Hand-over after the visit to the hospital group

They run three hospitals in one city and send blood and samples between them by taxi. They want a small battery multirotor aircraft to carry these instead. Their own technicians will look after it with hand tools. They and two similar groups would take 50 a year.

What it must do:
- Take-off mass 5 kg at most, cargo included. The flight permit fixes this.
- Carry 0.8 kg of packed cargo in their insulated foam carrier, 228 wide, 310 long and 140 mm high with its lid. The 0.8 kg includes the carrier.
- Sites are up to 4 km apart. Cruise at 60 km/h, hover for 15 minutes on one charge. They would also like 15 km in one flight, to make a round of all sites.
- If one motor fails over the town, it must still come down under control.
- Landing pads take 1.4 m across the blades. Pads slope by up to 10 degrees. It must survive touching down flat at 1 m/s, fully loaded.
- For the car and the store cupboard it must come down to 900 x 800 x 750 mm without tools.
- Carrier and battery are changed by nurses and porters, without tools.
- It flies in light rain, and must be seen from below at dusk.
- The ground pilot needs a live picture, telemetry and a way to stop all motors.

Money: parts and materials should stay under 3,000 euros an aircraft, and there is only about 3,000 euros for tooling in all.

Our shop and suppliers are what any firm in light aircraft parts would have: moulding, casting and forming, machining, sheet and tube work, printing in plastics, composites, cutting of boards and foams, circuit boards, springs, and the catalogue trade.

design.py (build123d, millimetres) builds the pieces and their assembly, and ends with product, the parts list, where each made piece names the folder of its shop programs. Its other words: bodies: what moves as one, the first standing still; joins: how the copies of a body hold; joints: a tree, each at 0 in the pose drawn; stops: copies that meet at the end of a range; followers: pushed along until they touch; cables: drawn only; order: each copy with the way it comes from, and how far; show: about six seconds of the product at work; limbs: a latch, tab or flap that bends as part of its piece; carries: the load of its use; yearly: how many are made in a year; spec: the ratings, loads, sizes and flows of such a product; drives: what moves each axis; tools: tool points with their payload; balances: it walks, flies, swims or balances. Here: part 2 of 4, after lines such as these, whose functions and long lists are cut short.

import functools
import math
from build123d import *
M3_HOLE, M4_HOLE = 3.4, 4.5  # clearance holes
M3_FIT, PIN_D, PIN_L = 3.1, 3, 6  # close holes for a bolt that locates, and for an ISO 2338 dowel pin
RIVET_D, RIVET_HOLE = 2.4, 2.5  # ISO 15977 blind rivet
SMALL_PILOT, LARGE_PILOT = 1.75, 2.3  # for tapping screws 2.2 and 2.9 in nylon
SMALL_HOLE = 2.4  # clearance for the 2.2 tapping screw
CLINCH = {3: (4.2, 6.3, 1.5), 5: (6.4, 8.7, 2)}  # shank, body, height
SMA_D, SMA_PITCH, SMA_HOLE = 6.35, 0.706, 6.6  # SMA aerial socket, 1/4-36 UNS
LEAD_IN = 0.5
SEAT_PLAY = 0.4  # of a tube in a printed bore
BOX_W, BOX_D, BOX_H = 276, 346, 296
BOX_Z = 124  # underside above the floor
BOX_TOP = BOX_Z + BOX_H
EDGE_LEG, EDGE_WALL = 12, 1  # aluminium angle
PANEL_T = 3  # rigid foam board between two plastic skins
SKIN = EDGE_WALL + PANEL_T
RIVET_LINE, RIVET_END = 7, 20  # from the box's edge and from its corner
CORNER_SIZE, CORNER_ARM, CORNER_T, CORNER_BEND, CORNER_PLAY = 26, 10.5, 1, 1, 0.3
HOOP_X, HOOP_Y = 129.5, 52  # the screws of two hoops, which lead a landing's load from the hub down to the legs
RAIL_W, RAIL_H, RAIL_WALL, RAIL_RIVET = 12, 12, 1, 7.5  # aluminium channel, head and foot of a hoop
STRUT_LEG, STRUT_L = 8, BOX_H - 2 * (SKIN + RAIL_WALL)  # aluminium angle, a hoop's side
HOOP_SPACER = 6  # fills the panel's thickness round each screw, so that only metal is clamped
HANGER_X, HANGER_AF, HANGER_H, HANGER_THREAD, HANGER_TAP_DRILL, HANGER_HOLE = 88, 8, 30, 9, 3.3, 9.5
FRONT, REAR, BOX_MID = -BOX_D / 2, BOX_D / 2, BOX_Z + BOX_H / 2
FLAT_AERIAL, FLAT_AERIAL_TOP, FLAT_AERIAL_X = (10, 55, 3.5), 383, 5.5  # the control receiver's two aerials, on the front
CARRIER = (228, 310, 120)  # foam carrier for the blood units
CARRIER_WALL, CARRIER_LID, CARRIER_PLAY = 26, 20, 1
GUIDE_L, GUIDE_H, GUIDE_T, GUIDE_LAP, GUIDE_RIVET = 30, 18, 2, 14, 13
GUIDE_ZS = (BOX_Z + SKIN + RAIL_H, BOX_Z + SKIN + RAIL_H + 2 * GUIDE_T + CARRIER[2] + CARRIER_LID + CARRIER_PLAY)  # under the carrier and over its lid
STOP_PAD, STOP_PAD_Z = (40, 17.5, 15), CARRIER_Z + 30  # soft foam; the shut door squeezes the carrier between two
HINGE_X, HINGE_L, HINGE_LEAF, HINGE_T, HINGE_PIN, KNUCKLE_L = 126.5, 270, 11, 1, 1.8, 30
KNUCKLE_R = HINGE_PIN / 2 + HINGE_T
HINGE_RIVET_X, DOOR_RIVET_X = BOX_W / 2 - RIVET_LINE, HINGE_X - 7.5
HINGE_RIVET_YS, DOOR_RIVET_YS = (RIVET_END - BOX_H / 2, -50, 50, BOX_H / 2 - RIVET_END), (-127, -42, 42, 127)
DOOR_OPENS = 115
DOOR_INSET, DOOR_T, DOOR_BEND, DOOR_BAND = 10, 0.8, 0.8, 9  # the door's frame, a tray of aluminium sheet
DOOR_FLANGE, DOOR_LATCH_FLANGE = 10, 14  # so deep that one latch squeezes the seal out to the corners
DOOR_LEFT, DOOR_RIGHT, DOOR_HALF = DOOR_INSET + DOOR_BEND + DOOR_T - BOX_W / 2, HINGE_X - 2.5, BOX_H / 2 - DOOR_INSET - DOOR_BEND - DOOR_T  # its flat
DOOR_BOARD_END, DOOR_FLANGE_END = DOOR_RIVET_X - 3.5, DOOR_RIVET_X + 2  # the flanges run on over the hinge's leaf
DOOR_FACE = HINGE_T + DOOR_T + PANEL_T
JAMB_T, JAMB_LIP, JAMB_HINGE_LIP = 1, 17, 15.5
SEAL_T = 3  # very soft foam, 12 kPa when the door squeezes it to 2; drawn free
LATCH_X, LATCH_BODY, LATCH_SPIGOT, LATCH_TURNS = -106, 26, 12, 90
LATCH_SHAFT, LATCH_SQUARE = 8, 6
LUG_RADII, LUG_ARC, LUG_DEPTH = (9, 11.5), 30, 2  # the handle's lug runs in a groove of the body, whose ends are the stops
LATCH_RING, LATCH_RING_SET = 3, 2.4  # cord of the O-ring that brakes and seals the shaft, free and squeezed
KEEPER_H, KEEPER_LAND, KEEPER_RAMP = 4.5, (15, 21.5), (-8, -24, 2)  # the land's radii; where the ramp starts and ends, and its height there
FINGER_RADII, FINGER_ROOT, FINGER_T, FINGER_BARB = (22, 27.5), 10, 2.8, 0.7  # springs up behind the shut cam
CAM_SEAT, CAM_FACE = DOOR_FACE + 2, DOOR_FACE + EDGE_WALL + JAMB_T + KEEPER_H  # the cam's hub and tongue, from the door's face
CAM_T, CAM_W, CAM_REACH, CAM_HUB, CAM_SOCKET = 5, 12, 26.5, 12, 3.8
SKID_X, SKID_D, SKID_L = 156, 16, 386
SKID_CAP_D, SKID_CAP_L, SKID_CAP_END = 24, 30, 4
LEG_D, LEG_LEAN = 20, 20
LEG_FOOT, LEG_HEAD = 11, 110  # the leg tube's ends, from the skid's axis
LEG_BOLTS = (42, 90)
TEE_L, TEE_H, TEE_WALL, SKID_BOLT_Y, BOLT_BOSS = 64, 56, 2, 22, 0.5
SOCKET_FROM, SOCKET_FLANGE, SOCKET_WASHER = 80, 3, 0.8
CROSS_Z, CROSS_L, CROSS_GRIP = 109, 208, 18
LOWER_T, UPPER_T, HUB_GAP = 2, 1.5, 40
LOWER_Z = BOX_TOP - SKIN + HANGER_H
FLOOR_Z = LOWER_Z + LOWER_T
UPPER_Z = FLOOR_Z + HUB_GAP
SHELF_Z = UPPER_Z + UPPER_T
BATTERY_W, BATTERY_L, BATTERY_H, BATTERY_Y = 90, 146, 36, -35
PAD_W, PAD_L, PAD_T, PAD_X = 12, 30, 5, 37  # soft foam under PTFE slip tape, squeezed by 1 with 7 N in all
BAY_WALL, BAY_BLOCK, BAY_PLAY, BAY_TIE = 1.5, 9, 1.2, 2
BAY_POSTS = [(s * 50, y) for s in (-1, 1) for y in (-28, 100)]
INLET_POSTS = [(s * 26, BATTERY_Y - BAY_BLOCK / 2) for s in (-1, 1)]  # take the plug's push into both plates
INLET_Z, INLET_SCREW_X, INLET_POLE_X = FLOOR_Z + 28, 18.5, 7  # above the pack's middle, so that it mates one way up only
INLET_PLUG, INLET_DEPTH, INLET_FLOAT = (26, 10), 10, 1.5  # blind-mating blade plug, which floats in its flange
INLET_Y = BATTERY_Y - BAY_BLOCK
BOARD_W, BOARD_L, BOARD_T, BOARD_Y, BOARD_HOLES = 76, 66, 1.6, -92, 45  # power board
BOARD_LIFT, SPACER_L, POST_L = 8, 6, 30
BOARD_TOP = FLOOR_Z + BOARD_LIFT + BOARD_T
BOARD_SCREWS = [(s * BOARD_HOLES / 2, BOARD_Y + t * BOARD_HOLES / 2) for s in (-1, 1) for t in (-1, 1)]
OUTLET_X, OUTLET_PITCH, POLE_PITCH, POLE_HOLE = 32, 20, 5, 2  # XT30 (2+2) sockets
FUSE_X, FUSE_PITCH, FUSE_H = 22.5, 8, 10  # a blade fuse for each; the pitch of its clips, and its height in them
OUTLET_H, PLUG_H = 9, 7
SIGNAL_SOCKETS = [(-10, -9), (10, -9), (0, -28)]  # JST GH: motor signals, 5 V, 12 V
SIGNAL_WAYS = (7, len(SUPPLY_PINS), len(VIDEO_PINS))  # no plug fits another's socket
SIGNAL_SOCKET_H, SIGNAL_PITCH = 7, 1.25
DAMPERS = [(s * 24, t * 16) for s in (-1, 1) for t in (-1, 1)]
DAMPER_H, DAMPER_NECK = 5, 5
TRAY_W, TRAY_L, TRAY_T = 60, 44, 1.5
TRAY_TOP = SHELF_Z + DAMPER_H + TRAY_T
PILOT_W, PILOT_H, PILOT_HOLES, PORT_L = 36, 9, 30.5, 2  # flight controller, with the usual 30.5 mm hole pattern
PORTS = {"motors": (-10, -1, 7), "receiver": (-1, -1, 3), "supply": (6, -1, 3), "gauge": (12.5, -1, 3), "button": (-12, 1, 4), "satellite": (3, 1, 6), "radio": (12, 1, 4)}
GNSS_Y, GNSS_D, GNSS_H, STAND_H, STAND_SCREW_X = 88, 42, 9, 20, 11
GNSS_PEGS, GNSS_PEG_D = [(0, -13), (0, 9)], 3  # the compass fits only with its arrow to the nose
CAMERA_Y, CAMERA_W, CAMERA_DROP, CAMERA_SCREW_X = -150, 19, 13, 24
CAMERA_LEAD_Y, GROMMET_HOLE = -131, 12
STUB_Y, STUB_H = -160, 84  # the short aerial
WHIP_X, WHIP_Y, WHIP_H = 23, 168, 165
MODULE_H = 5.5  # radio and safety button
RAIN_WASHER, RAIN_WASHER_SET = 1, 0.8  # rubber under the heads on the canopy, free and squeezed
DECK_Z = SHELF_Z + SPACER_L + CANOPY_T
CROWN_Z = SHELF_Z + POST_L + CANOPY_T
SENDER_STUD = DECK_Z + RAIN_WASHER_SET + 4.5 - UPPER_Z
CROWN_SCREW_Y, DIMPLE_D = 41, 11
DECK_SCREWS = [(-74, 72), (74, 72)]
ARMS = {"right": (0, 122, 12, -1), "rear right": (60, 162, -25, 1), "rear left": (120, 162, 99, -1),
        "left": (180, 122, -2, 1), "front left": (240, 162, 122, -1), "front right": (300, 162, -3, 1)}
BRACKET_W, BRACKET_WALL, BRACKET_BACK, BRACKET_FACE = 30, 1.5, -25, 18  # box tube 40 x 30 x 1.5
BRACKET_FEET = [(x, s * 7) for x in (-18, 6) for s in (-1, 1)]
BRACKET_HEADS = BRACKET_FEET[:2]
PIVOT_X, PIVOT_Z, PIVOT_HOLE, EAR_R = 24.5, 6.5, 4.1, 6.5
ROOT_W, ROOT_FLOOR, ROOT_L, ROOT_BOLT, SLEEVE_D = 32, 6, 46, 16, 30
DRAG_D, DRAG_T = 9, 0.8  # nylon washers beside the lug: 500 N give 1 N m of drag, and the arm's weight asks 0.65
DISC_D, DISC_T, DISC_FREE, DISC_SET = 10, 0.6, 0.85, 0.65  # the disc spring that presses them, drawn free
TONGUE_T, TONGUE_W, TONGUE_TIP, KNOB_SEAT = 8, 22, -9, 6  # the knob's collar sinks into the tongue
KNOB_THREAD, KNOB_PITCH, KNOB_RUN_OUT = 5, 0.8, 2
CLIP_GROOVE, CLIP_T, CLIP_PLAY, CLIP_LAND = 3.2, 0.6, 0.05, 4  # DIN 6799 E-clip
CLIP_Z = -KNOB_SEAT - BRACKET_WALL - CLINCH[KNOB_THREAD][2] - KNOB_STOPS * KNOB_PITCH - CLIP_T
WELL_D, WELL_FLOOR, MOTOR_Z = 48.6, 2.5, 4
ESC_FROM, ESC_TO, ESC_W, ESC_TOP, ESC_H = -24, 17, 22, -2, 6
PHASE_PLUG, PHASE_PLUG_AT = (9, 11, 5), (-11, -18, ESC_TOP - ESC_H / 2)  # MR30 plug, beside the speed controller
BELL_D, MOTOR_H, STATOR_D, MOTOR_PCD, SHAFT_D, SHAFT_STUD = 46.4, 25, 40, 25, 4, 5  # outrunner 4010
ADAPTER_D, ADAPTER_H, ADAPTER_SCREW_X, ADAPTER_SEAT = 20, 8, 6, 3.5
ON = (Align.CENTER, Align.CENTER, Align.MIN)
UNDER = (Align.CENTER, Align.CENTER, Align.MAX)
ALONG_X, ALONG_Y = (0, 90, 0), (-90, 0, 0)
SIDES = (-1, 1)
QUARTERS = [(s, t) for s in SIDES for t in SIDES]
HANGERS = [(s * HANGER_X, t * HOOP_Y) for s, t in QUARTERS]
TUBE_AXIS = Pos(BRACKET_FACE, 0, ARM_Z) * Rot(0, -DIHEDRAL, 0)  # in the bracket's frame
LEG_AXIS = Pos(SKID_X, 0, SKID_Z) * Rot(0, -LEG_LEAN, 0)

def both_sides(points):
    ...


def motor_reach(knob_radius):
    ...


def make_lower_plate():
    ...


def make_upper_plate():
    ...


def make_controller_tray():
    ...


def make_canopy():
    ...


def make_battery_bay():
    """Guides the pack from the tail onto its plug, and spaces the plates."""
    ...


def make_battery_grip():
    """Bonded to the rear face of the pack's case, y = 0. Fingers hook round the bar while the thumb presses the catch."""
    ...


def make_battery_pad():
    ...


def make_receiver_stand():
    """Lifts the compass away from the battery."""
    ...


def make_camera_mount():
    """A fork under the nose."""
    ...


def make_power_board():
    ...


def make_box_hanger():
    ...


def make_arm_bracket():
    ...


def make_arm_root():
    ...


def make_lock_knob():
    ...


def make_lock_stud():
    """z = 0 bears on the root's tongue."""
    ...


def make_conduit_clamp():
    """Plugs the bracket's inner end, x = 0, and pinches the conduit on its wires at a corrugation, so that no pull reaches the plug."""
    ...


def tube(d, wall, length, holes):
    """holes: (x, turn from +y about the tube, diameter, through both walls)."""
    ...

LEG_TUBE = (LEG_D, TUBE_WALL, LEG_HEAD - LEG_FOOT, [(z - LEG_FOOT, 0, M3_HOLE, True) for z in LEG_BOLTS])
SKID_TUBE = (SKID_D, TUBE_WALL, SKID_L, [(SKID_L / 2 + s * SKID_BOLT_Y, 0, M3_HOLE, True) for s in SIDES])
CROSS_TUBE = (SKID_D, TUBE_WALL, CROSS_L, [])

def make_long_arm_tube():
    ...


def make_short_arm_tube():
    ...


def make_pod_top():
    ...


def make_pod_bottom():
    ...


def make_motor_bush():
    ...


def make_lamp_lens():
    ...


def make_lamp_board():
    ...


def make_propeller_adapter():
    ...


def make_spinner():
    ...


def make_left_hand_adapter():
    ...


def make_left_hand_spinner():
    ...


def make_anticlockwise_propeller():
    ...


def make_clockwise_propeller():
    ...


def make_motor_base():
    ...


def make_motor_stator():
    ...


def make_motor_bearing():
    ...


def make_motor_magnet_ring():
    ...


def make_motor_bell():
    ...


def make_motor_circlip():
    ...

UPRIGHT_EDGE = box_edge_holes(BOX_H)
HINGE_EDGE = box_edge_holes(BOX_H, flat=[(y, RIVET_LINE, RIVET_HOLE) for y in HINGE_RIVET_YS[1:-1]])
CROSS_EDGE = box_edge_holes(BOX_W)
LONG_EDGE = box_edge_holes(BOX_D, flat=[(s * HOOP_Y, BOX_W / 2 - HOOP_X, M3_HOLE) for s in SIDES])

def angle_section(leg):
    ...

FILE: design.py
def box_edge(length, flat, upright):
    """An angle along x, mitred on both legs so that three meet at a corner."""
    with BuildPart() as edge:
        with BuildSketch(Plane.YZ):
            Polygon(angle_section(EDGE_LEG), align=None)
        extrude(amount=length / 2, both=True)
        for side in SIDES:
            split(bisect_by=Plane((side * length / 2, 0, 0), z_dir=(-side, -1, -1)))
        for x, across, d in flat:
            with Locations((x, across, 0)):
                Cylinder(d / 2, 4, mode=Mode.SUBTRACT)
        for x, across, d in upright:
            with Locations((x, 0, across)):
                Cylinder(d / 2, 4, rotation=ALONG_Y, mode=Mode.SUBTRACT)
    return edge.part


def make_box_upright():
    return box_edge(*UPRIGHT_EDGE)


def make_box_cross_edge():
    return box_edge(*CROSS_EDGE)


def make_hinge_upright():
    return box_edge(*HINGE_EDGE)


def make_box_long_edge():
    return box_edge(*LONG_EDGE)


CORNER_RIVETS = [(RIVET_END, RIVET_LINE), (RIVET_LINE, RIVET_END)]
CORNER_FLAT = EDGE_WALL + CORNER_T + CORNER_BEND  # where the bends end, from the box's edge
CORNER_RELIEF = CORNER_FLAT + 0.5
CORNER_ARMS = [(CORNER_SIZE, CORNER_ARM), (CORNER_ARM, CORNER_ARM), (CORNER_ARM, CORNER_SIZE)]


def make_box_corner():
    """A base with two flanges, about the box's corner, each an L that lies on two angles."""
    start, relief, size = CORNER_FLAT, CORNER_RELIEF, CORNER_SIZE
    with BuildPart() as corner:
        with BuildSketch(Plane.XY.offset(EDGE_WALL)):
            Polygon((relief, start), (size, start), *CORNER_ARMS, (start, size), (start, relief), align=None)
            with Locations(*CORNER_RIVETS):
                Circle(RIVET_HOLE / 2, mode=Mode.SUBTRACT)
        extrude(amount=CORNER_T)
        with BuildPart() as flange:
            with BuildSketch(Plane.XZ.offset(-EDGE_WALL)):
                Polygon((relief, start), (size, start), *CORNER_ARMS, (relief, size), align=None)
                with Locations(*CORNER_RIVETS):
                    Circle(RIVET_HOLE / 2, mode=Mode.SUBTRACT)
            extrude(amount=-CORNER_T)
            with BuildSketch(Plane.YZ.offset(relief)):
                with Locations((start, start)):
                    Circle(CORNER_BEND + CORNER_T)
                    Circle(CORNER_BEND, mode=Mode.SUBTRACT)
                    Rectangle(5, 5, align=Align.MAX, mode=Mode.INTERSECT)
            extrude(amount=size - relief)
        mirror(flange.part, about=Plane((0, 0, 0), z_dir=(1, -1, 0)))
    return corner.part


def make_box_rail():
    """Runs along x, with its back on z = 0."""
    half = RAIL_W / 2
    with BuildPart() as rail:
        with BuildSketch(Plane.YZ):
            Polygon(both_sides([(half, 0), (half, RAIL_H), (half - RAIL_WALL, RAIL_H), (half - RAIL_WALL, RAIL_WALL)]), align=None)
        extrude(amount=BOX_W / 2 - SKIN, both=True)
        with GridLocations(2 * HOOP_X, 0, 2, 1):
            Hole(CLINCH[3][0] / 2)
        with GridLocations(2 * HANGER_X, 0, 2, 1):
            Hole(M4_HOLE / 2)  # for the hangers' screws; they drain the floor's two rails
        with Locations(*[Location((s * HOOP_X, 0, RAIL_RIVET), ALONG_Y) for s in SIDES]):
            Cylinder(RIVET_HOLE / 2, RAIL_W, mode=Mode.SUBTRACT)
    return rail.part


HOOP_RIVET_ZS = (BOX_Z + SKIN + RAIL_RIVET, BOX_TOP - SKIN - RAIL_RIVET)
STRUT_HOLES = [(z - BOX_MID, BOX_W / 2 - SKIN - HOOP_X) for z in (*HOOP_RIVET_ZS, GUIDE_ZS[0] + GUIDE_RIVET, GUIDE_ZS[1] - GUIDE_RIVET)]


def make_box_strut():
    """Stands inside the two rails, on their backs; x is up."""
    with BuildPart() as strut:
        with BuildSketch(Plane.YZ):
            Polygon(angle_section(STRUT_LEG), align=None)
        extrude(amount=STRUT_L / 2, both=True)
        with Locations(*STRUT_HOLES):
            Hole(RIVET_HOLE / 2)
    return strut.part


def make_carrier_guide():
    """A ledge and a fence, both flared; x = 0 bears on the edge of a strut. Turned over, it holds the lid down."""
    edge = BOX_W / 2 - SKIN - STRUT_LEG
    fence, half, flat, wall = CARRIER[0] / 2 + CARRIER_PLAY - edge, GUIDE_L / 2, 8, 1.2
    with BuildPart() as guide:
        with BuildSketch(Plane.YZ.offset(fence - CARRIER_PLAY - GUIDE_LAP)):
            Polygon(both_sides([(half, 0), (half, 0.8), (flat, GUIDE_T)]), align=None)
        extrude(amount=GUIDE_LAP + CARRIER_PLAY + 2.5 + wall)
        with BuildSketch():
            face = [(fence + 2.5, -half), (fence, -flat), (fence, flat), (fence + 2.5, half)]
            Polygon(*[(x + wall, y) for x, y in face], *reversed(face), align=None)
        extrude(amount=GUIDE_H - 6)
        with BuildSketch():
            near, far = EDGE_WALL / 2, EDGE_WALL / 2 + GUIDE_T
            Polygon((fence, -near), (0, -near), (0, near), (STRUT_LEG - EDGE_WALL - 0.3, near), (STRUT_LEG - EDGE_WALL - 0.3, far), (fence, far), align=None)
        extrude(amount=GUIDE_H)
        with Locations(Location((HOOP_X - edge, 0, GUIDE_RIVET), ALONG_Y)):
            Cylinder(RIVET_HOLE / 2, 10, mode=Mode.SUBTRACT)
    return guide.part


def make_stop_pad():
    with BuildPart() as pad:
        with BuildSketch():
            RectangleRounded(*STOP_PAD[:2], 1)
        extrude(amount=STOP_PAD[2])
    return pad.part


def panel_blank(wide, high):
    """Fills a face between its four neighbours, and is notched round the corner pieces."""
    notch = [(SKIN, CORNER_SIZE + CORNER_PLAY), *[(a + CORNER_PLAY, b + CORNER_PLAY) for a, b in reversed(CORNER_ARMS)], (CORNER_SIZE + CORNER_PLAY, SKIN)]
    quarter = [(wide / 2 - a, high / 2 - b) for a, b in notch]
    with BuildSketch() as blank:
        Polygon(both_sides([*[(x, -y) for x, y in reversed(quarter)], *quarter]), align=None)
    return blank.sketch


def make_side_panel():
    with BuildPart() as panel:
        extrude(panel_blank(BOX_D, BOX_H), amount=PANEL_T)
    return panel.part


def make_front_panel():
    with BuildPart() as panel:
        extrude(panel_blank(BOX_W, BOX_H), amount=PANEL_T)
    return panel.part


def deck_panel(hangers):
    with BuildPart() as panel:
        extrude(panel_blank(BOX_W, BOX_D), amount=PANEL_T)
        with BuildSketch():
            with Locations(*[(s * (HOOP_X + HOOP_SPACER / 2), t * HOOP_Y) for s, t in QUARTERS]):
                SlotOverall(2 * HOOP_SPACER, HOOP_SPACER)
            if hangers:
                with Locations(*hangers):
                    Circle(HANGER_HOLE / 2)
        extrude(amount=PANEL_T, mode=Mode.SUBTRACT)
    return panel.part


def make_roof_panel():
    return deck_panel(HANGERS)


def make_floor_panel():
    return deck_panel([])


def make_door_jamb():
    with BuildPart() as jamb:
        with BuildSketch():
            add(panel_blank(BOX_W, BOX_H))
            with Locations(((JAMB_LIP - JAMB_HINGE_LIP) / 2, 0)):
                RectangleRounded(BOX_W - JAMB_LIP - JAMB_HINGE_LIP, BOX_H - 2 * JAMB_LIP, 4, mode=Mode.SUBTRACT)
        extrude(amount=JAMB_T)
        with Locations(*[(HINGE_RIVET_X, y) for y in HINGE_RIVET_YS[1:-1]]):
            Hole(RIVET_HOLE / 2)
    return jamb.part


def make_door_seal():
    """Lies on the jamb along the three free sides; the hinge covers the fourth, and the jamb's lip is a dam behind it."""
    end = HINGE_X - HINGE_LEAF - LEAD_IN
    with BuildPart() as seal:
        with BuildSketch():
            RectangleRounded(BOX_W - 2 * EDGE_LEG, BOX_H - 2 * EDGE_LEG, 2)
            RectangleRounded(BOX_W - 2 * JAMB_LIP, BOX_H - 2 * JAMB_LIP, 4, mode=Mode.SUBTRACT)
            with Locations((end + EDGE_LEG, 0)):
                Rectangle(2 * EDGE_LEG, BOX_H, mode=Mode.SUBTRACT)
        extrude(amount=SEAL_T)
    return seal.part


def door_frame_flat():
    """The frame between its bends: a band all round, wider along the hinge, with a seat for the latch."""
    left, right = DOOR_LEFT + DOOR_BAND, DOOR_BOARD_END - DOOR_BAND
    with BuildSketch() as window:
        with Locations(((left + right) / 2, 0)):
            RectangleRounded(right - left, 2 * (DOOR_HALF - DOOR_BAND), 10)
        with Locations((LATCH_X - 15, 0)):
            SlotCenterToCenter(30, LATCH_BODY + 4, mode=Mode.SUBTRACT)
        fillet([v for v in window.vertices() if v.X < left + 1 and abs(v.Y) < LATCH_BODY], 6)
    with BuildSketch() as flat:
        Polygon((DOOR_LEFT, LEAD_IN - DOOR_HALF), (DOOR_LEFT + LEAD_IN, -DOOR_HALF), (DOOR_RIGHT, -DOOR_HALF), (DOOR_RIGHT, DOOR_HALF), (DOOR_LEFT + LEAD_IN, DOOR_HALF), (DOOR_LEFT, DOOR_HALF - LEAD_IN), align=None)
        add(window.sketch, mode=Mode.SUBTRACT)
        with Locations((LATCH_X, 0)):
            RectangleRounded(LATCH_SPIGOT + SEAT_PLAY, LATCH_SPIGOT + SEAT_PLAY, 1, mode=Mode.SUBTRACT)
        with Locations(*[(DOOR_RIVET_X, y) for y in DOOR_RIVET_YS]):
            Circle(RIVET_HOLE / 2, mode=Mode.SUBTRACT)
    return flat.sketch


# each bend from end to end, with its flange on the right, and the flange's height
DOOR_FLANGES = [((DOOR_FLANGE_END, DOOR_HALF), (DOOR_LEFT + LEAD_IN, DOOR_HALF), DOOR_FLANGE), ((DOOR_LEFT + LEAD_IN, -DOOR_HALF), (DOOR_FLANGE_END, -DOOR_HALF), DOOR_FLANGE),
                ((DOOR_LEFT, DOOR_HALF - LEAD_IN), (DOOR_LEFT, LEAD_IN - DOOR_HALF), DOOR_LATCH_FLANGE)]


def make_door_frame():
    """One piece carries hinge, board and latch; its flanges stiffen it and guard the board's edges."""
    outer = DOOR_BEND + DOOR_T
    with BuildPart() as frame:
        extrude(door_frame_flat(), amount=DOOR_T)
        for start, end, high in DOOR_FLANGES:
            run = Vector(start) - Vector(end)
            with BuildSketch(Plane(Vector(end), x_dir=(-run.Y, run.X, 0), z_dir=run)):
                with BuildLine():
                    Line((0, DOOR_T), (0, 0))
                    RadiusArc((0, 0), (outer, outer), -outer)
                    Polyline((outer, outer), (outer, high), (DOOR_BEND, high), (DOOR_BEND, outer))
                    RadiusArc((DOOR_BEND, outer), (0, DOOR_T), DOOR_BEND)
                make_face()
            extrude(amount=run.length, dir=run.normalized())
    return frame.part


def make_door():
    with BuildPart() as door:
        with BuildSketch():
            with Locations(((DOOR_LEFT + DOOR_BOARD_END) / 2, 0)):
                RectangleRounded(DOOR_BOARD_END - DOOR_LEFT, 2 * DOOR_HALF, 2)
        extrude(amount=PANEL_T)
        with Locations((LATCH_X, 0)):
            Hole((LATCH_BODY + SEAT_PLAY) / 2)
    return door.part


def lug_sector(play, top, arc):
    """The handle's lug, or the groove that it runs in; it starts half a lug before the plumb line."""
    inner, outer = LUG_RADII[0] - play, LUG_RADII[1] + play
    with BuildPart() as sector:
        with BuildSketch(Plane.XZ.rotated((0, 0, -90 - LUG_ARC / 2))):
            Polygon((inner, -LUG_DEPTH - play), (outer, -LUG_DEPTH - play), (outer, top), (inner, top), align=None)
        revolve(axis=Axis.Z, revolution_arc=arc)
    return sector.part


def make_latch_body():
    """z points out of the door, from its face."""
    with BuildPart() as body:
        with BuildSketch():
            RectangleRounded(LATCH_SPIGOT, LATCH_SPIGOT, 1.5)
        extrude(amount=-CAM_SEAT)
        chamfer(body.edges().group_by(Axis.Z)[0], LEAD_IN)
        Cylinder(LATCH_BODY / 2, PANEL_T, align=UNDER)
        add(lug_sector(0.2, 1, LUG_ARC + LATCH_TURNS), mode=Mode.SUBTRACT)
        CounterSinkHole((LATCH_SHAFT + SEAT_PLAY) / 2, (LATCH_SHAFT + SEAT_PLAY) / 2 + 0.3, counter_sink_angle=90)
    return body.part


def make_latch_handle():
    """z points out of the door, from its face; shut, the handle hangs plumb."""
    with BuildPart() as handle:
        with BuildSketch(Plane.XY.offset(2)) as grip:
            Polygon(both_sides([(4, -36), (7, 11)]), align=None)
            fillet(grip.vertices(), 3)
        extrude(amount=7)
        fillet(handle.edges().group_by(Axis.Z)[-1], 1.5)
        with Locations((0, 0, 0.3)):
            Cylinder(LATCH_BODY / 2 - 0.5, LATCH_RING_SET + 1, align=ON)
        with Locations((0, 0, LATCH_RING_SET)):
            Cylinder(LATCH_SHAFT / 2 + 1.25 * LATCH_RING, LATCH_RING_SET, align=UNDER, mode=Mode.SUBTRACT)  # the O-ring's groove
            Cylinder(LATCH_SHAFT / 2, LATCH_RING_SET + CAM_SEAT, align=UNDER)
            Cylinder(3, 10, align=ON, mode=Mode.SUBTRACT)  # the screw's head
        add(lug_sector(0, 1, LUG_ARC))
        with BuildSketch(Plane.XY.offset(-CAM_SEAT)):
            RectangleRounded(LATCH_SQUARE, LATCH_SQUARE, 1.2)
        extrude(amount=-CAM_SOCKET)
        chamfer(handle.edges().group_by(Axis.Z)[0], 0.3)
        Hole(M3_FIT / 2)
    return handle.part


def make_latch_cam():
    """z = 0 bears on the keeper; the tongue lies along x."""
    high = CAM_FACE - CAM_SEAT
    with BuildPart() as cam:
        with BuildSketch():
            with Locations((CAM_REACH / 2, 0)):
                RectangleRounded(CAM_REACH, CAM_W, 2)
        extrude(amount=-CAM_T)
        chamfer(cam.edges().group_by(Axis.Z)[-1], LEAD_IN)
        with Locations((0, 0, high)):
            Cylinder(CAM_HUB / 2 + LEAD_IN, high + CAM_T + 1, align=UNDER)
        with BuildSketch(Plane.XY.offset(high)):
            RectangleRounded(LATCH_SQUARE + SEAT_PLAY, LATCH_SQUARE + SEAT_PLAY, 1)
        extrude(amount=-CAM_SOCKET, mode=Mode.SUBTRACT)
        Hole(LARGE_PILOT / 2)
    return cam.part


def make_latch_keeper():
    """About the latch's axis, z into the box from the jamb. The cam rides up the ramp onto a level land, and the finger's barb snaps up behind it."""
    (start, end, low), back, face = KEEPER_RAMP, FINGER_ROOT + 5, KEEPER_H - 0.2
    flank, crest = LEAD_IN - CAM_W / 2 - 0.1, KEEPER_H + FINGER_BARB
    with BuildPart() as keeper:
        with BuildSketch(Plane.YZ.offset(KEEPER_LAND[0])):
            Polygon((end, 0), (back, 0), (back, KEEPER_H), (start, KEEPER_H), (end, low), align=None)
        extrude(amount=KEEPER_LAND[1] - KEEPER_LAND[0])
        with BuildSketch(Plane.YZ.offset(KEEPER_LAND[1])):
            Polygon((FINGER_ROOT, 0), (back, 0), (back, face), (FINGER_ROOT, face), align=None)
            Polygon((end, 0), (end + 10, 0), (end + 10, low), (end, low), align=None)
        extrude(amount=FINGER_RADII[1] - KEEPER_LAND[1])
        with BuildSketch(Plane.YZ.offset(FINGER_RADII[0])):
            Polygon((flank - 6, face - FINGER_T), (FINGER_ROOT, face - FINGER_T), (FINGER_ROOT, face), (flank + 0.2, face), (flank - FINGER_BARB, crest), (flank - 1.5, crest), (flank - 6, face - 1), align=None)
        extrude(amount=FINGER_RADII[1] - FINGER_RADII[0])
    return keeper.part


def make_latch_ring():
    with BuildPart() as o_ring:
        Torus((LATCH_SHAFT + LATCH_RING) / 2, LATCH_RING / 2)
    return o_ring.part


def hinge_leaf(side):
    """Open flat along x with the pin on the axis; z points away from the mounting face; side 1 is the door's leaf."""
    count = HINGE_L // KNUCKLE_L
    own, other = ([(k - (count - 1) / 2) * KNUCKLE_L for k in range(first, count, 2)] for first in ((1, 0) if side > 0 else (0, 1)))
    with BuildPart() as leaf:
        with Locations((0, side * HINGE_LEAF / 2, -KNUCKLE_R)):
            Box(HINGE_L, HINGE_LEAF, HINGE_T, align=ON)
        Cylinder(KNUCKLE_R, HINGE_L, rotation=ALONG_X)
        with Locations(*[(x, 0, 0) for x in other]):
            Box(KNUCKLE_L + 0.2, 2 * KNUCKLE_R + 0.6, 2 * KNUCKLE_R + 1, mode=Mode.SUBTRACT)
        if side > 0:
            with Locations(*[Location((x, 0, 0), (-DOOR_OPENS, 0, 0)) * Pos(0, -2, HINGE_T / 2 - HINGE_PIN / 2) for x in own]):
                Box(KNUCKLE_L - 2, 4, HINGE_T)  # stop tabs, which land on the fixed leaf
            Cylinder(HINGE_PIN / 2 + 0.03, HINGE_L, rotation=ALONG_X, mode=Mode.SUBTRACT)
        else:
            Cylinder(HINGE_PIN / 2, HINGE_L, rotation=ALONG_X)
        rivet_x, rivet_ys = (DOOR_RIVET_X, DOOR_RIVET_YS) if side > 0 else (HINGE_RIVET_X, HINGE_RIVET_YS)
        with Locations(*[(along, HINGE_X - rivet_x) for along in rivet_ys]):
            Hole(RIVET_HOLE / 2)
    return leaf.part


def make_hinge_fixed_leaf():
    return hinge_leaf(-1)


def make_hinge_door_leaf():
    return hinge_leaf(1)


def make_carrier_tub():
    wide, long, high = CARRIER
    with BuildPart() as tub:
        with BuildSketch():
            RectangleRounded(wide, long, 14)
        extrude(amount=high)
        with BuildSketch(Plane.XY.offset(CARRIER_WALL)):
            RectangleRounded(wide - 2 * CARRIER_WALL, long - 2 * CARRIER_WALL, 10)
        extrude(amount=high, mode=Mode.SUBTRACT)
        with BuildSketch(Plane.YZ):
            with Locations((long / 2, high / 2)):
                Polygon((0, 0), (0, 26), (-6, 26), (-6, 38), (-19, 38), (-19, 8), align=None)  # a hand grip is moulded in each end
            mirror(about=Plane.YZ)
        extrude(amount=45, both=True, mode=Mode.SUBTRACT)
    return tub.part


def make_carrier_lid():
    wide, long, _ = CARRIER
    with BuildPart() as lid:
        with BuildSketch():
            RectangleRounded(wide, long, 14)
        extrude(amount=CARRIER_LID)
        fillet(lid.edges().group_by(Axis.Z)[-1], 5)
        with BuildSketch():
            RectangleRounded(wide - 2 * CARRIER_WALL, long - 2 * CARRIER_WALL, 10)
        extrude(amount=-6)
    return lid.part


# ================================================================ landing gear
def make_leg_tube():
    return tube(*LEG_TUBE)


def make_skid_tube():
    return tube(*SKID_TUBE)


def make_cross_tube():
    return tube(*CROSS_TUBE)


def make_skid_tee():
    """z runs up the leg, y along the skid."""
    sleeve, socket, bore = SKID_D / 2 + TEE_WALL, LEG_D / 2 + TEE_WALL, (SKID_D + SEAT_PLAY) / 2
    with BuildPart() as tee:
        Cylinder(sleeve, TEE_L, rotation=ALONG_Y)
        chamfer(tee.edges().filter_by(GeomType.CIRCLE), 1)
        with BuildSketch(Plane.XZ):
            Polygon((0, 0), (sleeve - 1, 0), (socket, 12), (socket, TEE_H - 1), (socket - 1, TEE_H), (0, TEE_H), align=None)
        revolve(axis=Axis.Z)
        with BuildSketch(Plane.YZ):
            Polygon(both_sides([(TEE_L / 2 - 2, 0), (TEE_L / 2 - 2, sleeve), (socket - 1, LEG_BOLTS[0] - 6)]), align=None)  # gussets
        extrude(amount=1.5, both=True)
        with Locations(*[Location((0, s * SKID_BOLT_Y, 0), ALONG_X) for s in SIDES]):
            Cylinder(3.6, 2 * (sleeve + BOLT_BOSS))
            Hole(M3_HOLE / 2)
        with Locations(Location((0, 0, LEG_BOLTS[0]), ALONG_Y)):
            Cylinder(3.6, 2 * (socket + BOLT_BOSS))
            Cylinder(M3_HOLE / 2, TEE_L, mode=Mode.SUBTRACT)
        Cylinder(bore, TEE_L, rotation=ALONG_Y, mode=Mode.SUBTRACT)
        with Locations(*[Location((0, s * (TEE_L / 2 - 1), 0), (-s * 90, 0, 0)) for s in SIDES]):
            Cone(bore - LEAD_IN, bore + 1.5, 2, align=ON, mode=Mode.SUBTRACT)
        with Locations((0, 0, TEE_H)):
            CounterSinkHole((LEG_D + SEAT_PLAY) / 2, (LEG_D + SEAT_PLAY) / 2 + LEAD_IN, TEE_H - LEG_FOOT, 90)
    return tee.part


def make_leg_socket():
    """Drawn in place under the box's right edge."""
    socket, spigot, mouth = LEG_D / 2 + TEE_WALL, SKID_D / 2 + TEE_WALL, CROSS_L / 2 - CROSS_GRIP
    with BuildPart() as part:
        with Locations(LEG_AXIS * Pos(0, 0, SOCKET_FROM)):
            Cylinder(socket, 50, align=ON)
        split(bisect_by=Plane.XY.offset(BOX_Z - 1), keep=Keep.BOTTOM)
        with BuildSketch(Plane.XY.offset(BOX_Z)) as flange:
            half = [(100, 10), (HOOP_X - 10, 18), (HOOP_X - 8, HOOP_Y + 6), (BOX_W / 2, HOOP_Y + 6)]
            Polygon(*[(x, -y) for x, y in half], *reversed(half), align=None)
            fillet(flange.vertices(), 4)
        extrude(amount=-SOCKET_FLANGE)
        with BuildSketch(Plane.YZ.offset(HOOP_X - 8)):
            Polygon(both_sides([(8, BOX_Z - 21), (HOOP_Y + 2, BOX_Z - SOCKET_FLANGE - 3), (HOOP_Y + 2, BOX_Z - 1)]), align=None)  # gussets, for a landing on the skids' ends
        extrude(amount=3)
        with Locations(Location((mouth, 0, CROSS_Z), ALONG_X)):
            Cylinder(spigot, 32, align=ON)
        with Locations(LEG_AXIS * Location((0, 0, LEG_BOLTS[1]), ALONG_Y)):
            Cylinder(3.6, 2 * (socket + BOLT_BOSS))
            Cylinder(M3_HOLE / 2, TEE_L, mode=Mode.SUBTRACT)
        with Locations(LEG_AXIS * Pos(0, 0, SOCKET_FROM) * Rot(180, 0, 0)):
            CounterSinkHole((LEG_D + SEAT_PLAY) / 2, (LEG_D + SEAT_PLAY) / 2 + LEAD_IN, LEG_HEAD - SOCKET_FROM, 90)
        with Locations(Location((mouth, 0, CROSS_Z), (0, -90, 0))):
            CounterSinkHole((SKID_D + SEAT_PLAY) / 2, (SKID_D + SEAT_PLAY) / 2 + LEAD_IN, CROSS_GRIP, 90)
        with Locations(*[(HOOP_X, s * HOOP_Y, BOX_Z) for s in SIDES]):
            Hole(M3_HOLE / 2, SOCKET_FLANGE)
    return part.part


def make_skid_cap():
    bore = 0.97 * SKID_D / 2  # stretches over the tube
    with BuildPart() as cap:
        with BuildSketch(Plane.XZ) as profile:
            Polygon((0, 0), (bore, 0), (bore, SKID_CAP_END - SKID_CAP_L), (SKID_D / 2 + 1.5, SKID_CAP_END - SKID_CAP_L), (SKID_CAP_D / 2, -14), (SKID_CAP_D / 2, SKID_CAP_END), (0, SKID_CAP_END), align=None)
            fillet(profile.vertices().sort_by_distance((SKID_CAP_D / 2, SKID_CAP_END))[0], 5)
        revolve(axis=Axis.Z)
    return cap.part


def case(wide, long, high, corner=2):
    with BuildPart() as body:
        with BuildSketch():
            RectangleRounded(wide, long, corner)
        extrude(amount=high)
        chamfer(body.edges().group_by(Axis.Z)[-1], min(high / 8, 0.8))
    return body.part


def make_battery():
    mouth = [size + SEAT_PLAY for size in INLET_PLUG]
    with BuildPart() as pack:
        with Locations((0, BATTERY_L / 2, 0)):
            Box(BATTERY_W, BATTERY_L, BATTERY_H, align=ON)
        fillet(pack.edges(), 1.2)
        with BuildSketch(Plane((0, 0, INLET_Z - FLOOR_Z), x_dir=(1, 0, 0), z_dir=(0, 1, 0))):
            RectangleRounded(*mouth, 2.2)
        extrude(amount=INLET_DEPTH, mode=Mode.SUBTRACT)
        chamfer(pack.faces().sort_by(Axis.Y)[0].inner_wires()[0].edges(), INLET_FLOAT)  # the socket's funnel
    return pack.part


def make_battery_inlet():
    """z points out of the bay's front wall."""
    with BuildPart() as inlet:
        with BuildSketch():
            RectangleRounded(*INLET_PLUG, 2)
        extrude(amount=-BAY_BLOCK - INLET_DEPTH)
        chamfer(inlet.edges().group_by(Axis.Z)[0], INLET_FLOAT)
        add(case(2 * INLET_SCREW_X + 7, 17, 2.5))
        with GridLocations(2 * INLET_POLE_X, 0, 2, 1):
            Cylinder(3.5, 5, align=ON)  # solder cups
        with GridLocations(2 * INLET_SCREW_X, 0, 2, 1):
            Hole(SMALL_HOLE / 2)
    return inlet.part


def make_arm_socket():
    with BuildPart() as socket:
        Box(6, 16, OUTLET_H, align=ON)
        chamfer(socket.edges().filter_by(Axis.Z).group_by(Axis.Y)[0], 1.2)  # keyed end
        with Locations((0, 0.3, OUTLET_H)):
            Box(4, 13, 5, align=UNDER, mode=Mode.SUBTRACT)
    return socket.part


def make_arm_plug():
    with BuildPart() as plug:
        Box(6, 16, PLUG_H, align=ON)
        chamfer(plug.edges().filter_by(Axis.Z).group_by(Axis.Y)[0], 1.2)
        with Locations((0, 0.3, 0)):
            Box(4.04, 13, 5, align=UNDER)
    return plug.part

def make_arm_fuse():
    """Stands in two clips on the power board."""
    with BuildPart() as fuse:
        with GridLocations(FUSE_PITCH, 0, 2, 1):
            Box(2.8, 5, FUSE_H - 3, align=ON)
        with Locations((0, 0, 3)):
            Box(11, 3.8, FUSE_H - 3, align=ON)
    return fuse.part


def make_speed_controller():
    (long, wide, high), (x, y, z) = PHASE_PLUG, PHASE_PLUG_AT
    with BuildPart() as esc:
        with Locations(((ESC_FROM + ESC_TO) / 2, 0, ESC_TOP)):
            Box(ESC_TO - ESC_FROM, ESC_W, ESC_H, align=UNDER)
            with Locations((7.5, 0, -ESC_H)), GridLocations(0, 3, 1, 6):
                Box(22, 1, 2.5, align=UNDER)  # heat sink
            with Locations((-9.5, 0, -ESC_H - 1.5)):
                Cylinder(3.2, 18, rotation=ALONG_Y)  # input capacitor
        with Locations((x, y - wide / 2, z)):
            Box(long, wide / 2 - y, high, align=(Align.MAX, Align.MIN, Align.CENTER))  # the motor's socket
        with Locations(PHASE_PLUG_AT):
            Box(5, wide - 2, high - 2, align=(Align.MAX, Align.CENTER, Align.CENTER), mode=Mode.SUBTRACT)
    return esc.part


def make_motor_plug():
    long, wide, high = PHASE_PLUG
    with BuildPart() as plug:
        Box(long - 3, wide, high, align=(Align.MIN, Align.CENTER, Align.CENTER))
        chamfer(plug.edges().filter_by(Axis.X).group_by(Axis.Z)[0], 1)  # keyed side
        Box(5, wide - 2, high - 1.96, align=(Align.MAX, Align.CENTER, Align.CENTER))
    return plug.part


def signal_connector(ways):
    return case(SIGNAL_PITCH * ways + 3.25, 4.5, SIGNAL_SOCKET_H, 1)


def make_flight_controller():
    with BuildPart() as pilot:
        add(case(PILOT_W, PILOT_W, PILOT_H, 3))
        with Locations((0, 0, PILOT_H)), GridLocations(0, 4, 1, 5):
            Box(20, 1.5, 1, mode=Mode.SUBTRACT)
        for x, side, cores in PORTS.values():
            with Locations((x, side * PILOT_W / 2, PILOT_H / 2)):
                Box(SIGNAL_PITCH * (cores + 1), 2 * PORT_L, 4)
        with GridLocations(PILOT_HOLES, PILOT_HOLES, 2, 2):
            Cylinder(1.5, 6, align=ON, mode=Mode.SUBTRACT)
    return pilot.part


def make_satellite_receiver():
    with BuildPart() as puck:
        Cylinder(GNSS_D / 2, GNSS_H, align=ON)
        fillet(puck.edges().group_by(Axis.Z)[-1], 3)
        with Locations(*GNSS_PEGS):
            Cylinder(GNSS_PEG_D / 2 + 0.1, 3, align=ON, mode=Mode.SUBTRACT)
    return puck.part


def make_video_sender():
    with BuildPart() as sender:
        with Locations((0, 3, 0)):
            Box(28, 24, 7, align=UNDER)
        Cylinder(SMA_D / 2, SENDER_STUD, align=ON)
    return sender.part


def make_telemetry_radio():
    with BuildPart() as radio:
        with Locations((0, -15, 0)):
            add(case(18, 46, MODULE_H))
        Cylinder(SMA_D / 2, MODULE_H + 5, align=ON)
    return radio.part


def make_safety_button():
    with BuildPart() as button:
        with Locations((0, -4, 0)):
            add(case(16, 24, MODULE_H))
        Cylinder(4, MODULE_H + 3, align=ON)
        fillet(button.edges().group_by(Axis.Z)[-1], 1)
    return button.part


def make_camera():
    with BuildPart() as camera:
        Box(CAMERA_W, 14, CAMERA_W)
        fillet(camera.edges().filter_by(Axis.Y), 2)
        Cylinder(6.5, 19, rotation=(90, 0, 0), align=ON)  # lens barrel
        with Locations(*[Location((s * CAMERA_W / 2, 0, 0), (0, s * 90, 0)) for s in SIDES]):
            Hole(1, 4)
    return camera.part


def aerial(profile):
    with BuildPart() as rod:
        with BuildSketch(Plane.XZ):
            Polygon((0, 5), (SMA_D / 2, 5), (SMA_D / 2, 0), *profile, (0, profile[-1][1]), align=None)
        revolve(axis=Axis.Z)
    return rod.part


def make_stub_aerial():
    return aerial([(6, 0), (6, 7), (5, 9), (4.8, 30), (3.6, STUB_H - 2), (2.2, STUB_H)])


def make_whip_aerial():
    return aerial([(4.5, 0), (4.5, 10), (1.8, 18), (1, 40), (0.8, WHIP_H)])


def make_damper():
    neck, top = DAMPER_NECK / 2, DAMPER_H + TRAY_T
    with BuildPart() as damper:
        with BuildSketch(Plane.XZ):
            with BuildLine():
                Polyline((3.5, DAMPER_H), (neck, DAMPER_H), (neck, top), (3.5, top), (3, top + 1.2), (1.2, top + 1.2), (1.2, -UPPER_T - 1.2), (3, -UPPER_T - 1.2), (3.5, -UPPER_T), (neck, -UPPER_T), (neck, 0), (3.5, 0))
                ThreePointArc((3.5, 0), (4.8, DAMPER_H / 2), (3.5, DAMPER_H))
            make_face()
        revolve(axis=Axis.Z)
    return damper.part


# ================================================================ standard parts
def screw(kind, d, length):
    head, high = {("ISO4762", 2): (3.8, 2), ("ISO4762", 2.5): (4.5, 2.5), ("ISO4762", 3): (5.5, 3), ("ISO7380", 3): (5.7, 1.65), ("ISO7380", 4): (7.6, 2.2),
                  ("TAPPING", 2.2): (4.2, 1.8), ("TAPPING", 2.9): (5.5, 2.4)}[kind, d]
    with BuildPart() as part:
        Cylinder(head / 2, high, align=ON)
        fillet(part.edges().group_by(Axis.Z)[-1], high * (0.1 if kind == "ISO4762" else 0.8))
        Cylinder(d / 2, length, align=UNDER)
        with BuildSketch(Plane.XY.offset(high)):
            RegularPolygon(0.33 * d, 6, major_radius=False)
        extrude(amount=-0.55 * high, mode=Mode.SUBTRACT)
    return part.part


def nut(d, flats, hexagon, high):
    with BuildPart() as part:
        with BuildSketch():
            RegularPolygon(flats / 2, 6, major_radius=False)
        extrude(amount=hexagon)
        Cylinder(flats / 2 - 0.15, high, align=ON)
        Hole(d / 2)
    return part.part


def ring(outer, bore, high, align=ON):
    with BuildPart() as part:
        Cylinder(outer / 2, high, align=align)
        Hole(bore / 2)
    return part.part


def clinch_nut(d):
    shank, body, high = CLINCH[d]
    with BuildPart() as part:
        Cylinder(body / 2, high, align=ON)
        Cylinder(shank / 2, 0.9, align=UNDER)
        Hole(d / 2)
    return part.part


def blind_rivet(grip):
    r = RIVET_D / 2
    with BuildPart() as rivet:
        with BuildSketch(Plane.XZ):
            Polygon((0, 0.3), (0, -grip - 3.2), (r - 0.2, -grip - 3.2), (r, -grip - 2.2), (1.75, -grip - 0.9), (1.6, -grip), (r, -grip), (r, 0), (2.5, 0), (2.5, 0.35), (1.6, 0.8), (0.8, 1), (0.8, 0.3), align=None)
        revolve(axis=Axis.Z)
    return rivet.part


def make_deck_post():
    with BuildPart() as post:
        with BuildSketch():
            RegularPolygon(2.75, 6, major_radius=False, rotation=30)
        extrude(amount=SPACER_L)
        Cylinder(1.5, 6, align=UNDER)
        with Locations((0, 0, SPACER_L)):
            Hole(1.5, 4.5)
    return post.part


def make_camera_grommet():
    neck = GROMMET_HOLE / 2
    with BuildPart() as grommet:
        with BuildSketch(Plane.XZ):
            Polygon((neck - 2, 2), (neck - 2, -LOWER_T - 2.5), (neck - 0.6, -LOWER_T - 2.5), (neck + 0.8, -LOWER_T), (neck, -LOWER_T), (neck, 0), (neck + 2, 0), (neck + 1.5, 2), align=None)
        revolve(axis=Axis.Z)
    return grommet.part


def make_disc_spring():
    cone = DISC_FREE - DISC_T
    with BuildPart() as disc:
        with BuildSketch(Plane.XZ):
            Polygon((DISC_D / 2, 0), (DISC_D / 2, DISC_T), (2.1, DISC_FREE), (2.1, cone), align=None)
        revolve(axis=Axis.Z)
    return disc.part


def make_dowel_pin():
    with BuildPart() as pin:
        Cylinder(PIN_D / 2, PIN_L, align=ON)
        chamfer(pin.edges().filter_by(GeomType.CIRCLE), 0.3)
    return pin.part


def make_knob_clip():
    with BuildPart() as clip:
        with BuildSketch():
            Circle(3.5)
            SlotCenterPoint((3, 0), (0, 0), 2.7, mode=Mode.SUBTRACT)
            Circle(CLIP_GROOVE / 2, mode=Mode.SUBTRACT)
        extrude(amount=CLIP_T)
    return clip.part


# ================================================================ places
def facing(origin, z_dir, x_dir=None):
    return Plane(origin, x_dir=x_dir, z_dir=z_dir).location


def along_edge(origin, y_dir, z_dir):
    return facing(origin, z_dir, Vector(y_dir).cross(Vector(z_dir)))


FLIP = Rot(180, 0, 0)
TO_PLUS_Y, TO_MINUS_Y = Rot(-90, 0, 0), Rot(90, 0, 0)
BRACKETS = [Rot(0, 0, bearing) * Pos(radius, 0, FLOOR_Z) for bearing, radius, *_ in ARMS.values()]
TUBES = [place * TUBE_AXIS for place in BRACKETS]
PODS = [place * Pos(motor_reach(arm[1]), 0, 0) for place, arm in zip(TUBES, ARMS.values())]
MOTORS = [place * Pos(0, 0, MOTOR_Z) for place in PODS]
ROTORS = [place * Rot(0, 0, blades - bearing) for place, (bearing, _, blades, _) in zip(MOTORS, ARMS.values())]
PROPELLERS = [place * Pos(0, 0, MOTOR_H + ADAPTER_H) for place in ROTORS]
LONG_ARMS = [k for k, arm in enumerate(ARMS.values()) if arm[0] % 180 == 0]
SHORT_ARMS = [k for k in range(len(ARMS)) if k not in LONG_ARMS]
TURNING = {sense: [k for k, arm in enumerate(ARMS.values()) if arm[3] == sense] for sense in SIDES}
OUTLETS = [(s * OUTLET_X, BOARD_Y + row * OUTLET_PITCH) for s, row in ((1, 0), (1, 1), (-1, 1), (-1, 0), (-1, -1), (1, -1))]  # in the order of ARMS
FUSES = [(math.copysign(FUSE_X, x), BOARD_Y + 0.6 * (y - BOARD_Y)) for x, y in OUTLETS]  # between the board's screws
GEAR = [Rot(0, 0, 0), Rot(0, 0, 180)]
LEGS = [place * LEG_AXIS for place in GEAR]
LEVELS = [(BOX_Z, 1), (BOX_TOP, -1)]  # floor and roof, with the way into the box
CORNERS = [facing((s * BOX_W / 2, t * BOX_D / 2, z), (0, 0, way), (-s, 0, 0) if s * t * way > 0 else (0, -t, 0)) for z, way in LEVELS for s, t in QUARTERS]
CORNER_RIVET_PLACES = [spot for a, b in CORNER_RIVETS for spot in (Pos(a, b, 0) * FLIP, Pos(a, 0, b) * TO_MINUS_Y, Pos(0, a, b) * Rot(0, -90, 0))]
DOOR = facing((0, REAR, BOX_MID), (0, 1, 0), (-1, 0, 0))
HINGE = DOOR * Pos(HINGE_X, 0, KNUCKLE_R) * Rot(0, 0, 90)
LATCH = DOOR * Pos(LATCH_X, 0, DOOR_FACE)
KEEPER = DOOR * Pos(LATCH_X, 0, -EDGE_WALL - JAMB_T) * Rot(0, 180, 0)
HINGE_RIVETS = [DOOR * Pos(HINGE_RIVET_X, y, HINGE_T) for y in HINGE_RIVET_YS]  # the outer two hold a corner as well
BOX_RIVETS = [place for place in (corner * spot for corner in CORNERS for spot in CORNER_RIVET_PLACES) if all((place.position - other.position).length > RIVET_LINE for other in HINGE_RIVETS)]
HOOPS = [Pos(0, t * HOOP_Y, 0) for t in SIDES]
HOOP_SIDES = [hoop * turn for hoop in HOOPS for turn in GEAR]
RAILS = [hoop * facing((0, 0, z + way * SKIN), (0, 0, way), (1, 0, 0)) for z, way in LEVELS for hoop in HOOPS]
RAIL_ENDS = [rail * Pos(s * HOOP_X, 0, 0) for rail in RAILS for s in SIDES]
STRUTS = [side * along_edge((BOX_W / 2 - SKIN, RAIL_W / 2 - RAIL_WALL, BOX_MID), (-1, 0, 0), (0, -1, 0)) for side in HOOP_SIDES]
GUIDES = [side * Pos(BOX_W / 2 - SKIN - STRUT_LEG, RAIL_W / 2 - RAIL_WALL - EDGE_WALL / 2, z) * turn for z, turn in zip(GUIDE_ZS, (Rot(), FLIP)) for side in HOOP_SIDES]
GUIDE_RIVETS = [guide * Pos(HOOP_X - BOX_W / 2 + SKIN + STRUT_LEG, EDGE_WALL / 2 + GUIDE_T, GUIDE_RIVET) * TO_PLUS_Y for guide in GUIDES]
HOOP_RIVETS = [side * Pos(HOOP_X, RAIL_W / 2, z) * TO_PLUS_Y for side in HOOP_SIDES for z in HOOP_RIVET_ZS]
CARGO_ENDS = (FRONT + SKIN, REAR + HINGE_T + DOOR_T)
CARRIER_Y = sum(CARGO_ENDS) / 2
INLET = Pos(0, INLET_Y, INLET_Z) * TO_MINUS_Y
GRIP = Pos(0, BATTERY_Y + BATTERY_L, FLOOR_Z)
PIVOTS = [place * Pos(PIVOT_X, 0, PIVOT_Z) * TO_PLUS_Y for place in BRACKETS]
KNOBS = [place * Pos(0, 0, HUB_GAP + KNOB_SEAT) for place in BRACKETS]
BUSHES = [place * Rot(0, 0, turn) * Pos(MOTOR_PCD / 2, 0, -WELL_FLOOR) for place in MOTORS for turn in range(45, 360, 90)]
CANOPY_SEATS = [*[(*p, DECK_Z) for p in DECK_SCREWS], (0, CROWN_SCREW_Y, CROWN_Z)]
RECEIVER_Y, RECEIVER = -152, (34, 24, 8)

if __name__ == "__main__":
    bracket, root, knob, pod_top, pod_bottom = make_arm_bracket(), make_arm_root(), make_lock_knob(), make_pod_top(), make_pod_bottom()
    long_tube, short_tube, lens, lamp, esc = make_long_arm_tube(), make_short_arm_tube(), make_lamp_lens(), make_lamp_board(), make_speed_controller()
    base, stator, bearing, magnets, bell, circlip = make_motor_base(), make_motor_stator(), make_motor_bearing(), make_motor_magnet_ring(), make_motor_bell(), make_motor_circlip()
    adapter, spinner, ccw_propeller = make_propeller_adapter(), make_spinner(), make_anticlockwise_propeller()
    left_hand_adapter, left_hand_spinner, cw_propeller = make_left_hand_adapter(), make_left_hand_spinner(), make_clockwise_propeller()
    stud, knob_clip, conduit_clamp, bush, motor_plug, pod_pin = make_lock_stud(), make_knob_clip(), make_conduit_clamp(), make_motor_bush(), make_motor_plug(), make_dowel_pin()
    upright, cross_edge, long_edge, corner, rail, strut = make_box_upright(), make_box_cross_edge(), make_box_long_edge(), make_box_corner(), make_box_rail(), make_box_strut()
    side_panel, guide, stop_pad, hanger, pad, damper = make_side_panel(), make_carrier_guide(), make_stop_pad(), make_box_hanger(), make_battery_pad(), make_damper()
    leg, skid, tee, leg_socket, skid_cap = make_leg_tube(), make_skid_tube(), make_skid_tee(), make_leg_socket(), make_skid_cap()
    arm_socket, arm_plug, arm_fuse, flat_aerial = make_arm_socket(), make_arm_plug(), make_arm_fuse(), case(*FLAT_AERIAL, 1.5)
    connectors = [Pos(x, BOARD_Y + y, BOARD_TOP) * signal_connector(ways) for (x, y), ways in zip(SIGNAL_SOCKETS, SIGNAL_WAYS)]
    m3 = {length: screw("ISO7380", 3, length) for length in (5, 6, 8, 12, 30, 35)}
    m4 = {length: screw("ISO7380", 4, length) for length in (8, 40)}
    pod_screw, adapter_screw, camera_screw = screw("ISO4762", 2.5, 8), screw("ISO4762", 3, 8), screw("ISO4762", 2, 5)
    lamp_screw, inlet_screw, large_tapping = screw("TAPPING", 2.2, 6.5), screw("TAPPING", 2.2, 9.5), screw("TAPPING", 2.9, 9.5)
    m3_nut, m4_nut, m3_clinch, m5_clinch = nut(3, 5.5, 2.4, 4), nut(4, 7, 3.2, 5), clinch_nut(3), clinch_nut(KNOB_THREAD)
    pod_insert, m3_insert, spacer = ring(3.5, 2.5, 4, UNDER), ring(4, 3, 4, UNDER), ring(6, 3, BOARD_LIFT)
    canopy_washer, deck_post, disc_spring, drag_washer = ring(7, 3.1, RAIN_WASHER), make_deck_post(), make_disc_spring(), ring(DRAG_D, 4.3, DRAG_T)
    hoop_spacer, socket_washer = ring(HOOP_SPACER, 3.2, PANEL_T), ring(9, 3.2, SOCKET_WASHER)
    box_rivet, long_rivet, door_rivet = blind_rivet(EDGE_WALL + CORNER_T), blind_rivet(EDGE_WALL + GUIDE_T), blind_rivet(HINGE_T + DOOR_T)

    assembly = Compound(children=[
        Pos(0, 0, LOWER_Z) * make_lower_plate(),  # Lower plate-1
        Pos(0, 0, UPPER_Z) * make_upper_plate(),  # Upper plate-1
        Pos(0, 0, DECK_Z) * make_canopy(),  # Canopy-1
        *[Pos(*p, SHELF_Z) * deck_post for p in DECK_SCREWS],  # Deck post
        Pos(0, CROWN_SCREW_Y, SHELF_Z) * ring(6, 3, POST_L),  # Crown post-1
        *[Pos(*p, UPPER_Z) * FLIP * m3_nut for p in DECK_SCREWS],  # Deck post nut
        *[Pos(*p) * canopy_washer for p in CANOPY_SEATS],  # Canopy washer
        *[Pos(*p, DECK_Z + RAIN_WASHER_SET) * m3[5] for p in DECK_SCREWS],  # Deck screw
        Pos(0, CROWN_SCREW_Y, UPPER_Z) * FLIP * m3[6],  # Crown screw-1
        Pos(0, CROWN_SCREW_Y, CROWN_Z + RAIN_WASHER_SET) * m3[6],  # Crown screw-2
        *[place * bracket for place in BRACKETS],  # Arm bracket
        *[place * Pos(*p, BRACKET_WALL) * m3_clinch for place in BRACKETS for p in BRACKET_FEET],  # Foot nut
        *[place * Pos(*p, HUB_GAP - BRACKET_WALL) * FLIP * m3_clinch for place in BRACKETS for p in BRACKET_HEADS],  # Head nut
        *[place * Pos(0, 0, HUB_GAP - BRACKET_WALL) * FLIP * m5_clinch for place in BRACKETS],  # Knob nut
        *[place * Pos(*p, -LOWER_T) * FLIP * m3[6] for place in BRACKETS for p in BRACKET_FEET],  # Foot screw
        *[place * Pos(*p, HUB_GAP + UPPER_T) * m3[6] for place in BRACKETS for p in BRACKET_HEADS],  # Head screw
        *[place * Pos(BRACKET_BACK, 0, 0) * conduit_clamp for place in BRACKETS],  # Conduit clamp
        *[place * knob for place in KNOBS],  # Lock knob
        *[place * stud for place in KNOBS],  # Lock stud
        *[place * Pos(0, 0, CLIP_Z) * Rot(0, 0, 180) * knob_clip for place in KNOBS],  # Knob clip
        *[place * FLIP * Pos(0, 0, BRACKET_W / 2) * m4[40] for place in PIVOTS],  # Pivot bolt
        *[place * Pos(0, 0, BRACKET_W / 2) * disc_spring for place in PIVOTS],  # Pivot spring
        *[place * Pos(0, 0, BRACKET_W / 2 + DISC_SET) * m4_nut for place in PIVOTS],  # Pivot nut

        Pos(0, 0, FLOOR_Z) * make_battery_bay(),  # Battery bay-1
        *[Pos(*p, LOWER_Z) * FLIP * large_tapping for p in BAY_POSTS + INLET_POSTS],  # Lower bay screw
        *[Pos(*p, SHELF_Z) * large_tapping for p in BAY_POSTS + INLET_POSTS],  # Upper bay screw
        *[Pos(s * PAD_X, BATTERY_Y + BATTERY_L / 2, UPPER_Z - PAD_T) * pad for s in SIDES],  # Battery pad
        Pos(0, BATTERY_Y, FLOOR_Z) * make_battery(),  # Battery-1
        INLET * make_battery_inlet(),  # Battery inlet-1
        *[INLET * Pos(s * INLET_SCREW_X, 0, 2.5) * inlet_screw for s in SIDES],  # Inlet screw
        GRIP * make_battery_grip(),  # Battery grip-1
        Pos(0, BOARD_Y, BOARD_TOP - BOARD_T) * make_power_board(),  # Power board-1
        *[Pos(*p, FLOOR_Z) * spacer for p in BOARD_SCREWS],  # Board spacer
        *[Pos(*p, LOWER_Z) * FLIP * m3[6] for p in BOARD_SCREWS],  # Spacer screw
        *[Pos(*p, BOARD_TOP) * m3[5] for p in BOARD_SCREWS],  # Board screw
        *[Pos(*p, BOARD_TOP) * arm_socket for p in OUTLETS],  # Arm socket
        *[Pos(*p, BOARD_TOP + OUTLET_H) * arm_plug for p in OUTLETS],  # Arm plug
        *[Pos(*p, BOARD_TOP) * arm_fuse for p in FUSES],  # Arm fuse
        connectors[0],  # Signal connector-1
        connectors[1],  # Supply connector-1
        connectors[2],  # Video connector-1
        *[Pos(*p, SHELF_Z) * damper for p in DAMPERS],  # Damper
        Pos(0, 0, TRAY_TOP - TRAY_T) * make_controller_tray(),  # Controller tray-1
        Pos(0, 0, TRAY_TOP) * make_flight_controller(),  # Flight controller-1
        *[Pos(s * PILOT_HOLES / 2, t * PILOT_HOLES / 2, TRAY_TOP - TRAY_T) * FLIP * m3[6] for s, t in QUARTERS],  # Controller screw
        Pos(0, GNSS_Y, SHELF_Z) * make_receiver_stand(),  # Receiver stand-1
        *[Pos(s * STAND_SCREW_X, GNSS_Y, SHELF_Z) * FLIP * m3_insert for s in SIDES],  # Stand insert
        *[Pos(s * STAND_SCREW_X, GNSS_Y, UPPER_Z) * FLIP * m3[6] for s in SIDES],  # Stand screw
        Pos(0, GNSS_Y, SHELF_Z + STAND_H) * make_satellite_receiver(),  # Satellite receiver-1
        Pos(0, RECEIVER_Y, FLOOR_Z) * case(*RECEIVER),  # Control receiver-1
        *[Pos(s * FLAT_AERIAL_X, FRONT + EDGE_WALL, FLAT_AERIAL_TOP - FLAT_AERIAL[1] / 2) * TO_MINUS_Y * flat_aerial for s in SIDES],  # Flat aerial
        Pos(0, STUB_Y, UPPER_Z) * make_video_sender(),  # Video sender-1
        Pos(0, STUB_Y, SHELF_Z) * nut(SMA_D, 9, SPACER_L - 1, SPACER_L),  # Aerial nut-1
        Pos(0, STUB_Y, DECK_Z) * ring(12, 6.4, RAIN_WASHER),  # Aerial washer-1
        Pos(0, STUB_Y, DECK_Z + RAIN_WASHER_SET) * make_stub_aerial(),  # Stub aerial-1
        Pos(WHIP_X, WHIP_Y, SHELF_Z) * make_telemetry_radio(),  # Telemetry radio-1
        Pos(WHIP_X, WHIP_Y, SHELF_Z + MODULE_H) * make_whip_aerial(),  # Whip aerial-1
        Pos(-WHIP_X, WHIP_Y, SHELF_Z) * make_safety_button(),  # Safety button-1
        Pos(0, CAMERA_Y, LOWER_Z) * make_camera_mount(),  # Camera mount-1
        *[Pos(s * CAMERA_SCREW_X, CAMERA_Y, FLOOR_Z) * large_tapping for s in SIDES],  # Mount screw
        Pos(0, CAMERA_Y, LOWER_Z - CAMERA_DROP) * make_camera(),  # Camera-1
        *[Pos(s * (CAMERA_W / 2 + 2), CAMERA_Y, LOWER_Z - CAMERA_DROP) * Rot(0, s * 90, 0) * camera_screw for s in SIDES],  # Camera screw
        Pos(0, CAMERA_LEAD_Y, FLOOR_Z) * make_camera_grommet(),  # Camera grommet-1

        *[place * root for place in BRACKETS],  # Arm root
        *[place * turn * Pos(0, 0, BRACKET_W / 2 - BRACKET_WALL - DRAG_T) * drag_washer for place in PIVOTS for turn in (Rot(), FLIP)],  # Friction washer
        *[TUBES[k] * Pos(ROOT_FLOOR, 0, 0) * long_tube for k in LONG_ARMS],  # Long arm tube
        *[TUBES[k] * Pos(ROOT_FLOOR, 0, 0) * short_tube for k in SHORT_ARMS],  # Short arm tube
        *[place * Pos(ROOT_BOLT, -ROOT_W / 2, 0) * TO_MINUS_Y * m3[35] for place in TUBES],  # Root bolt
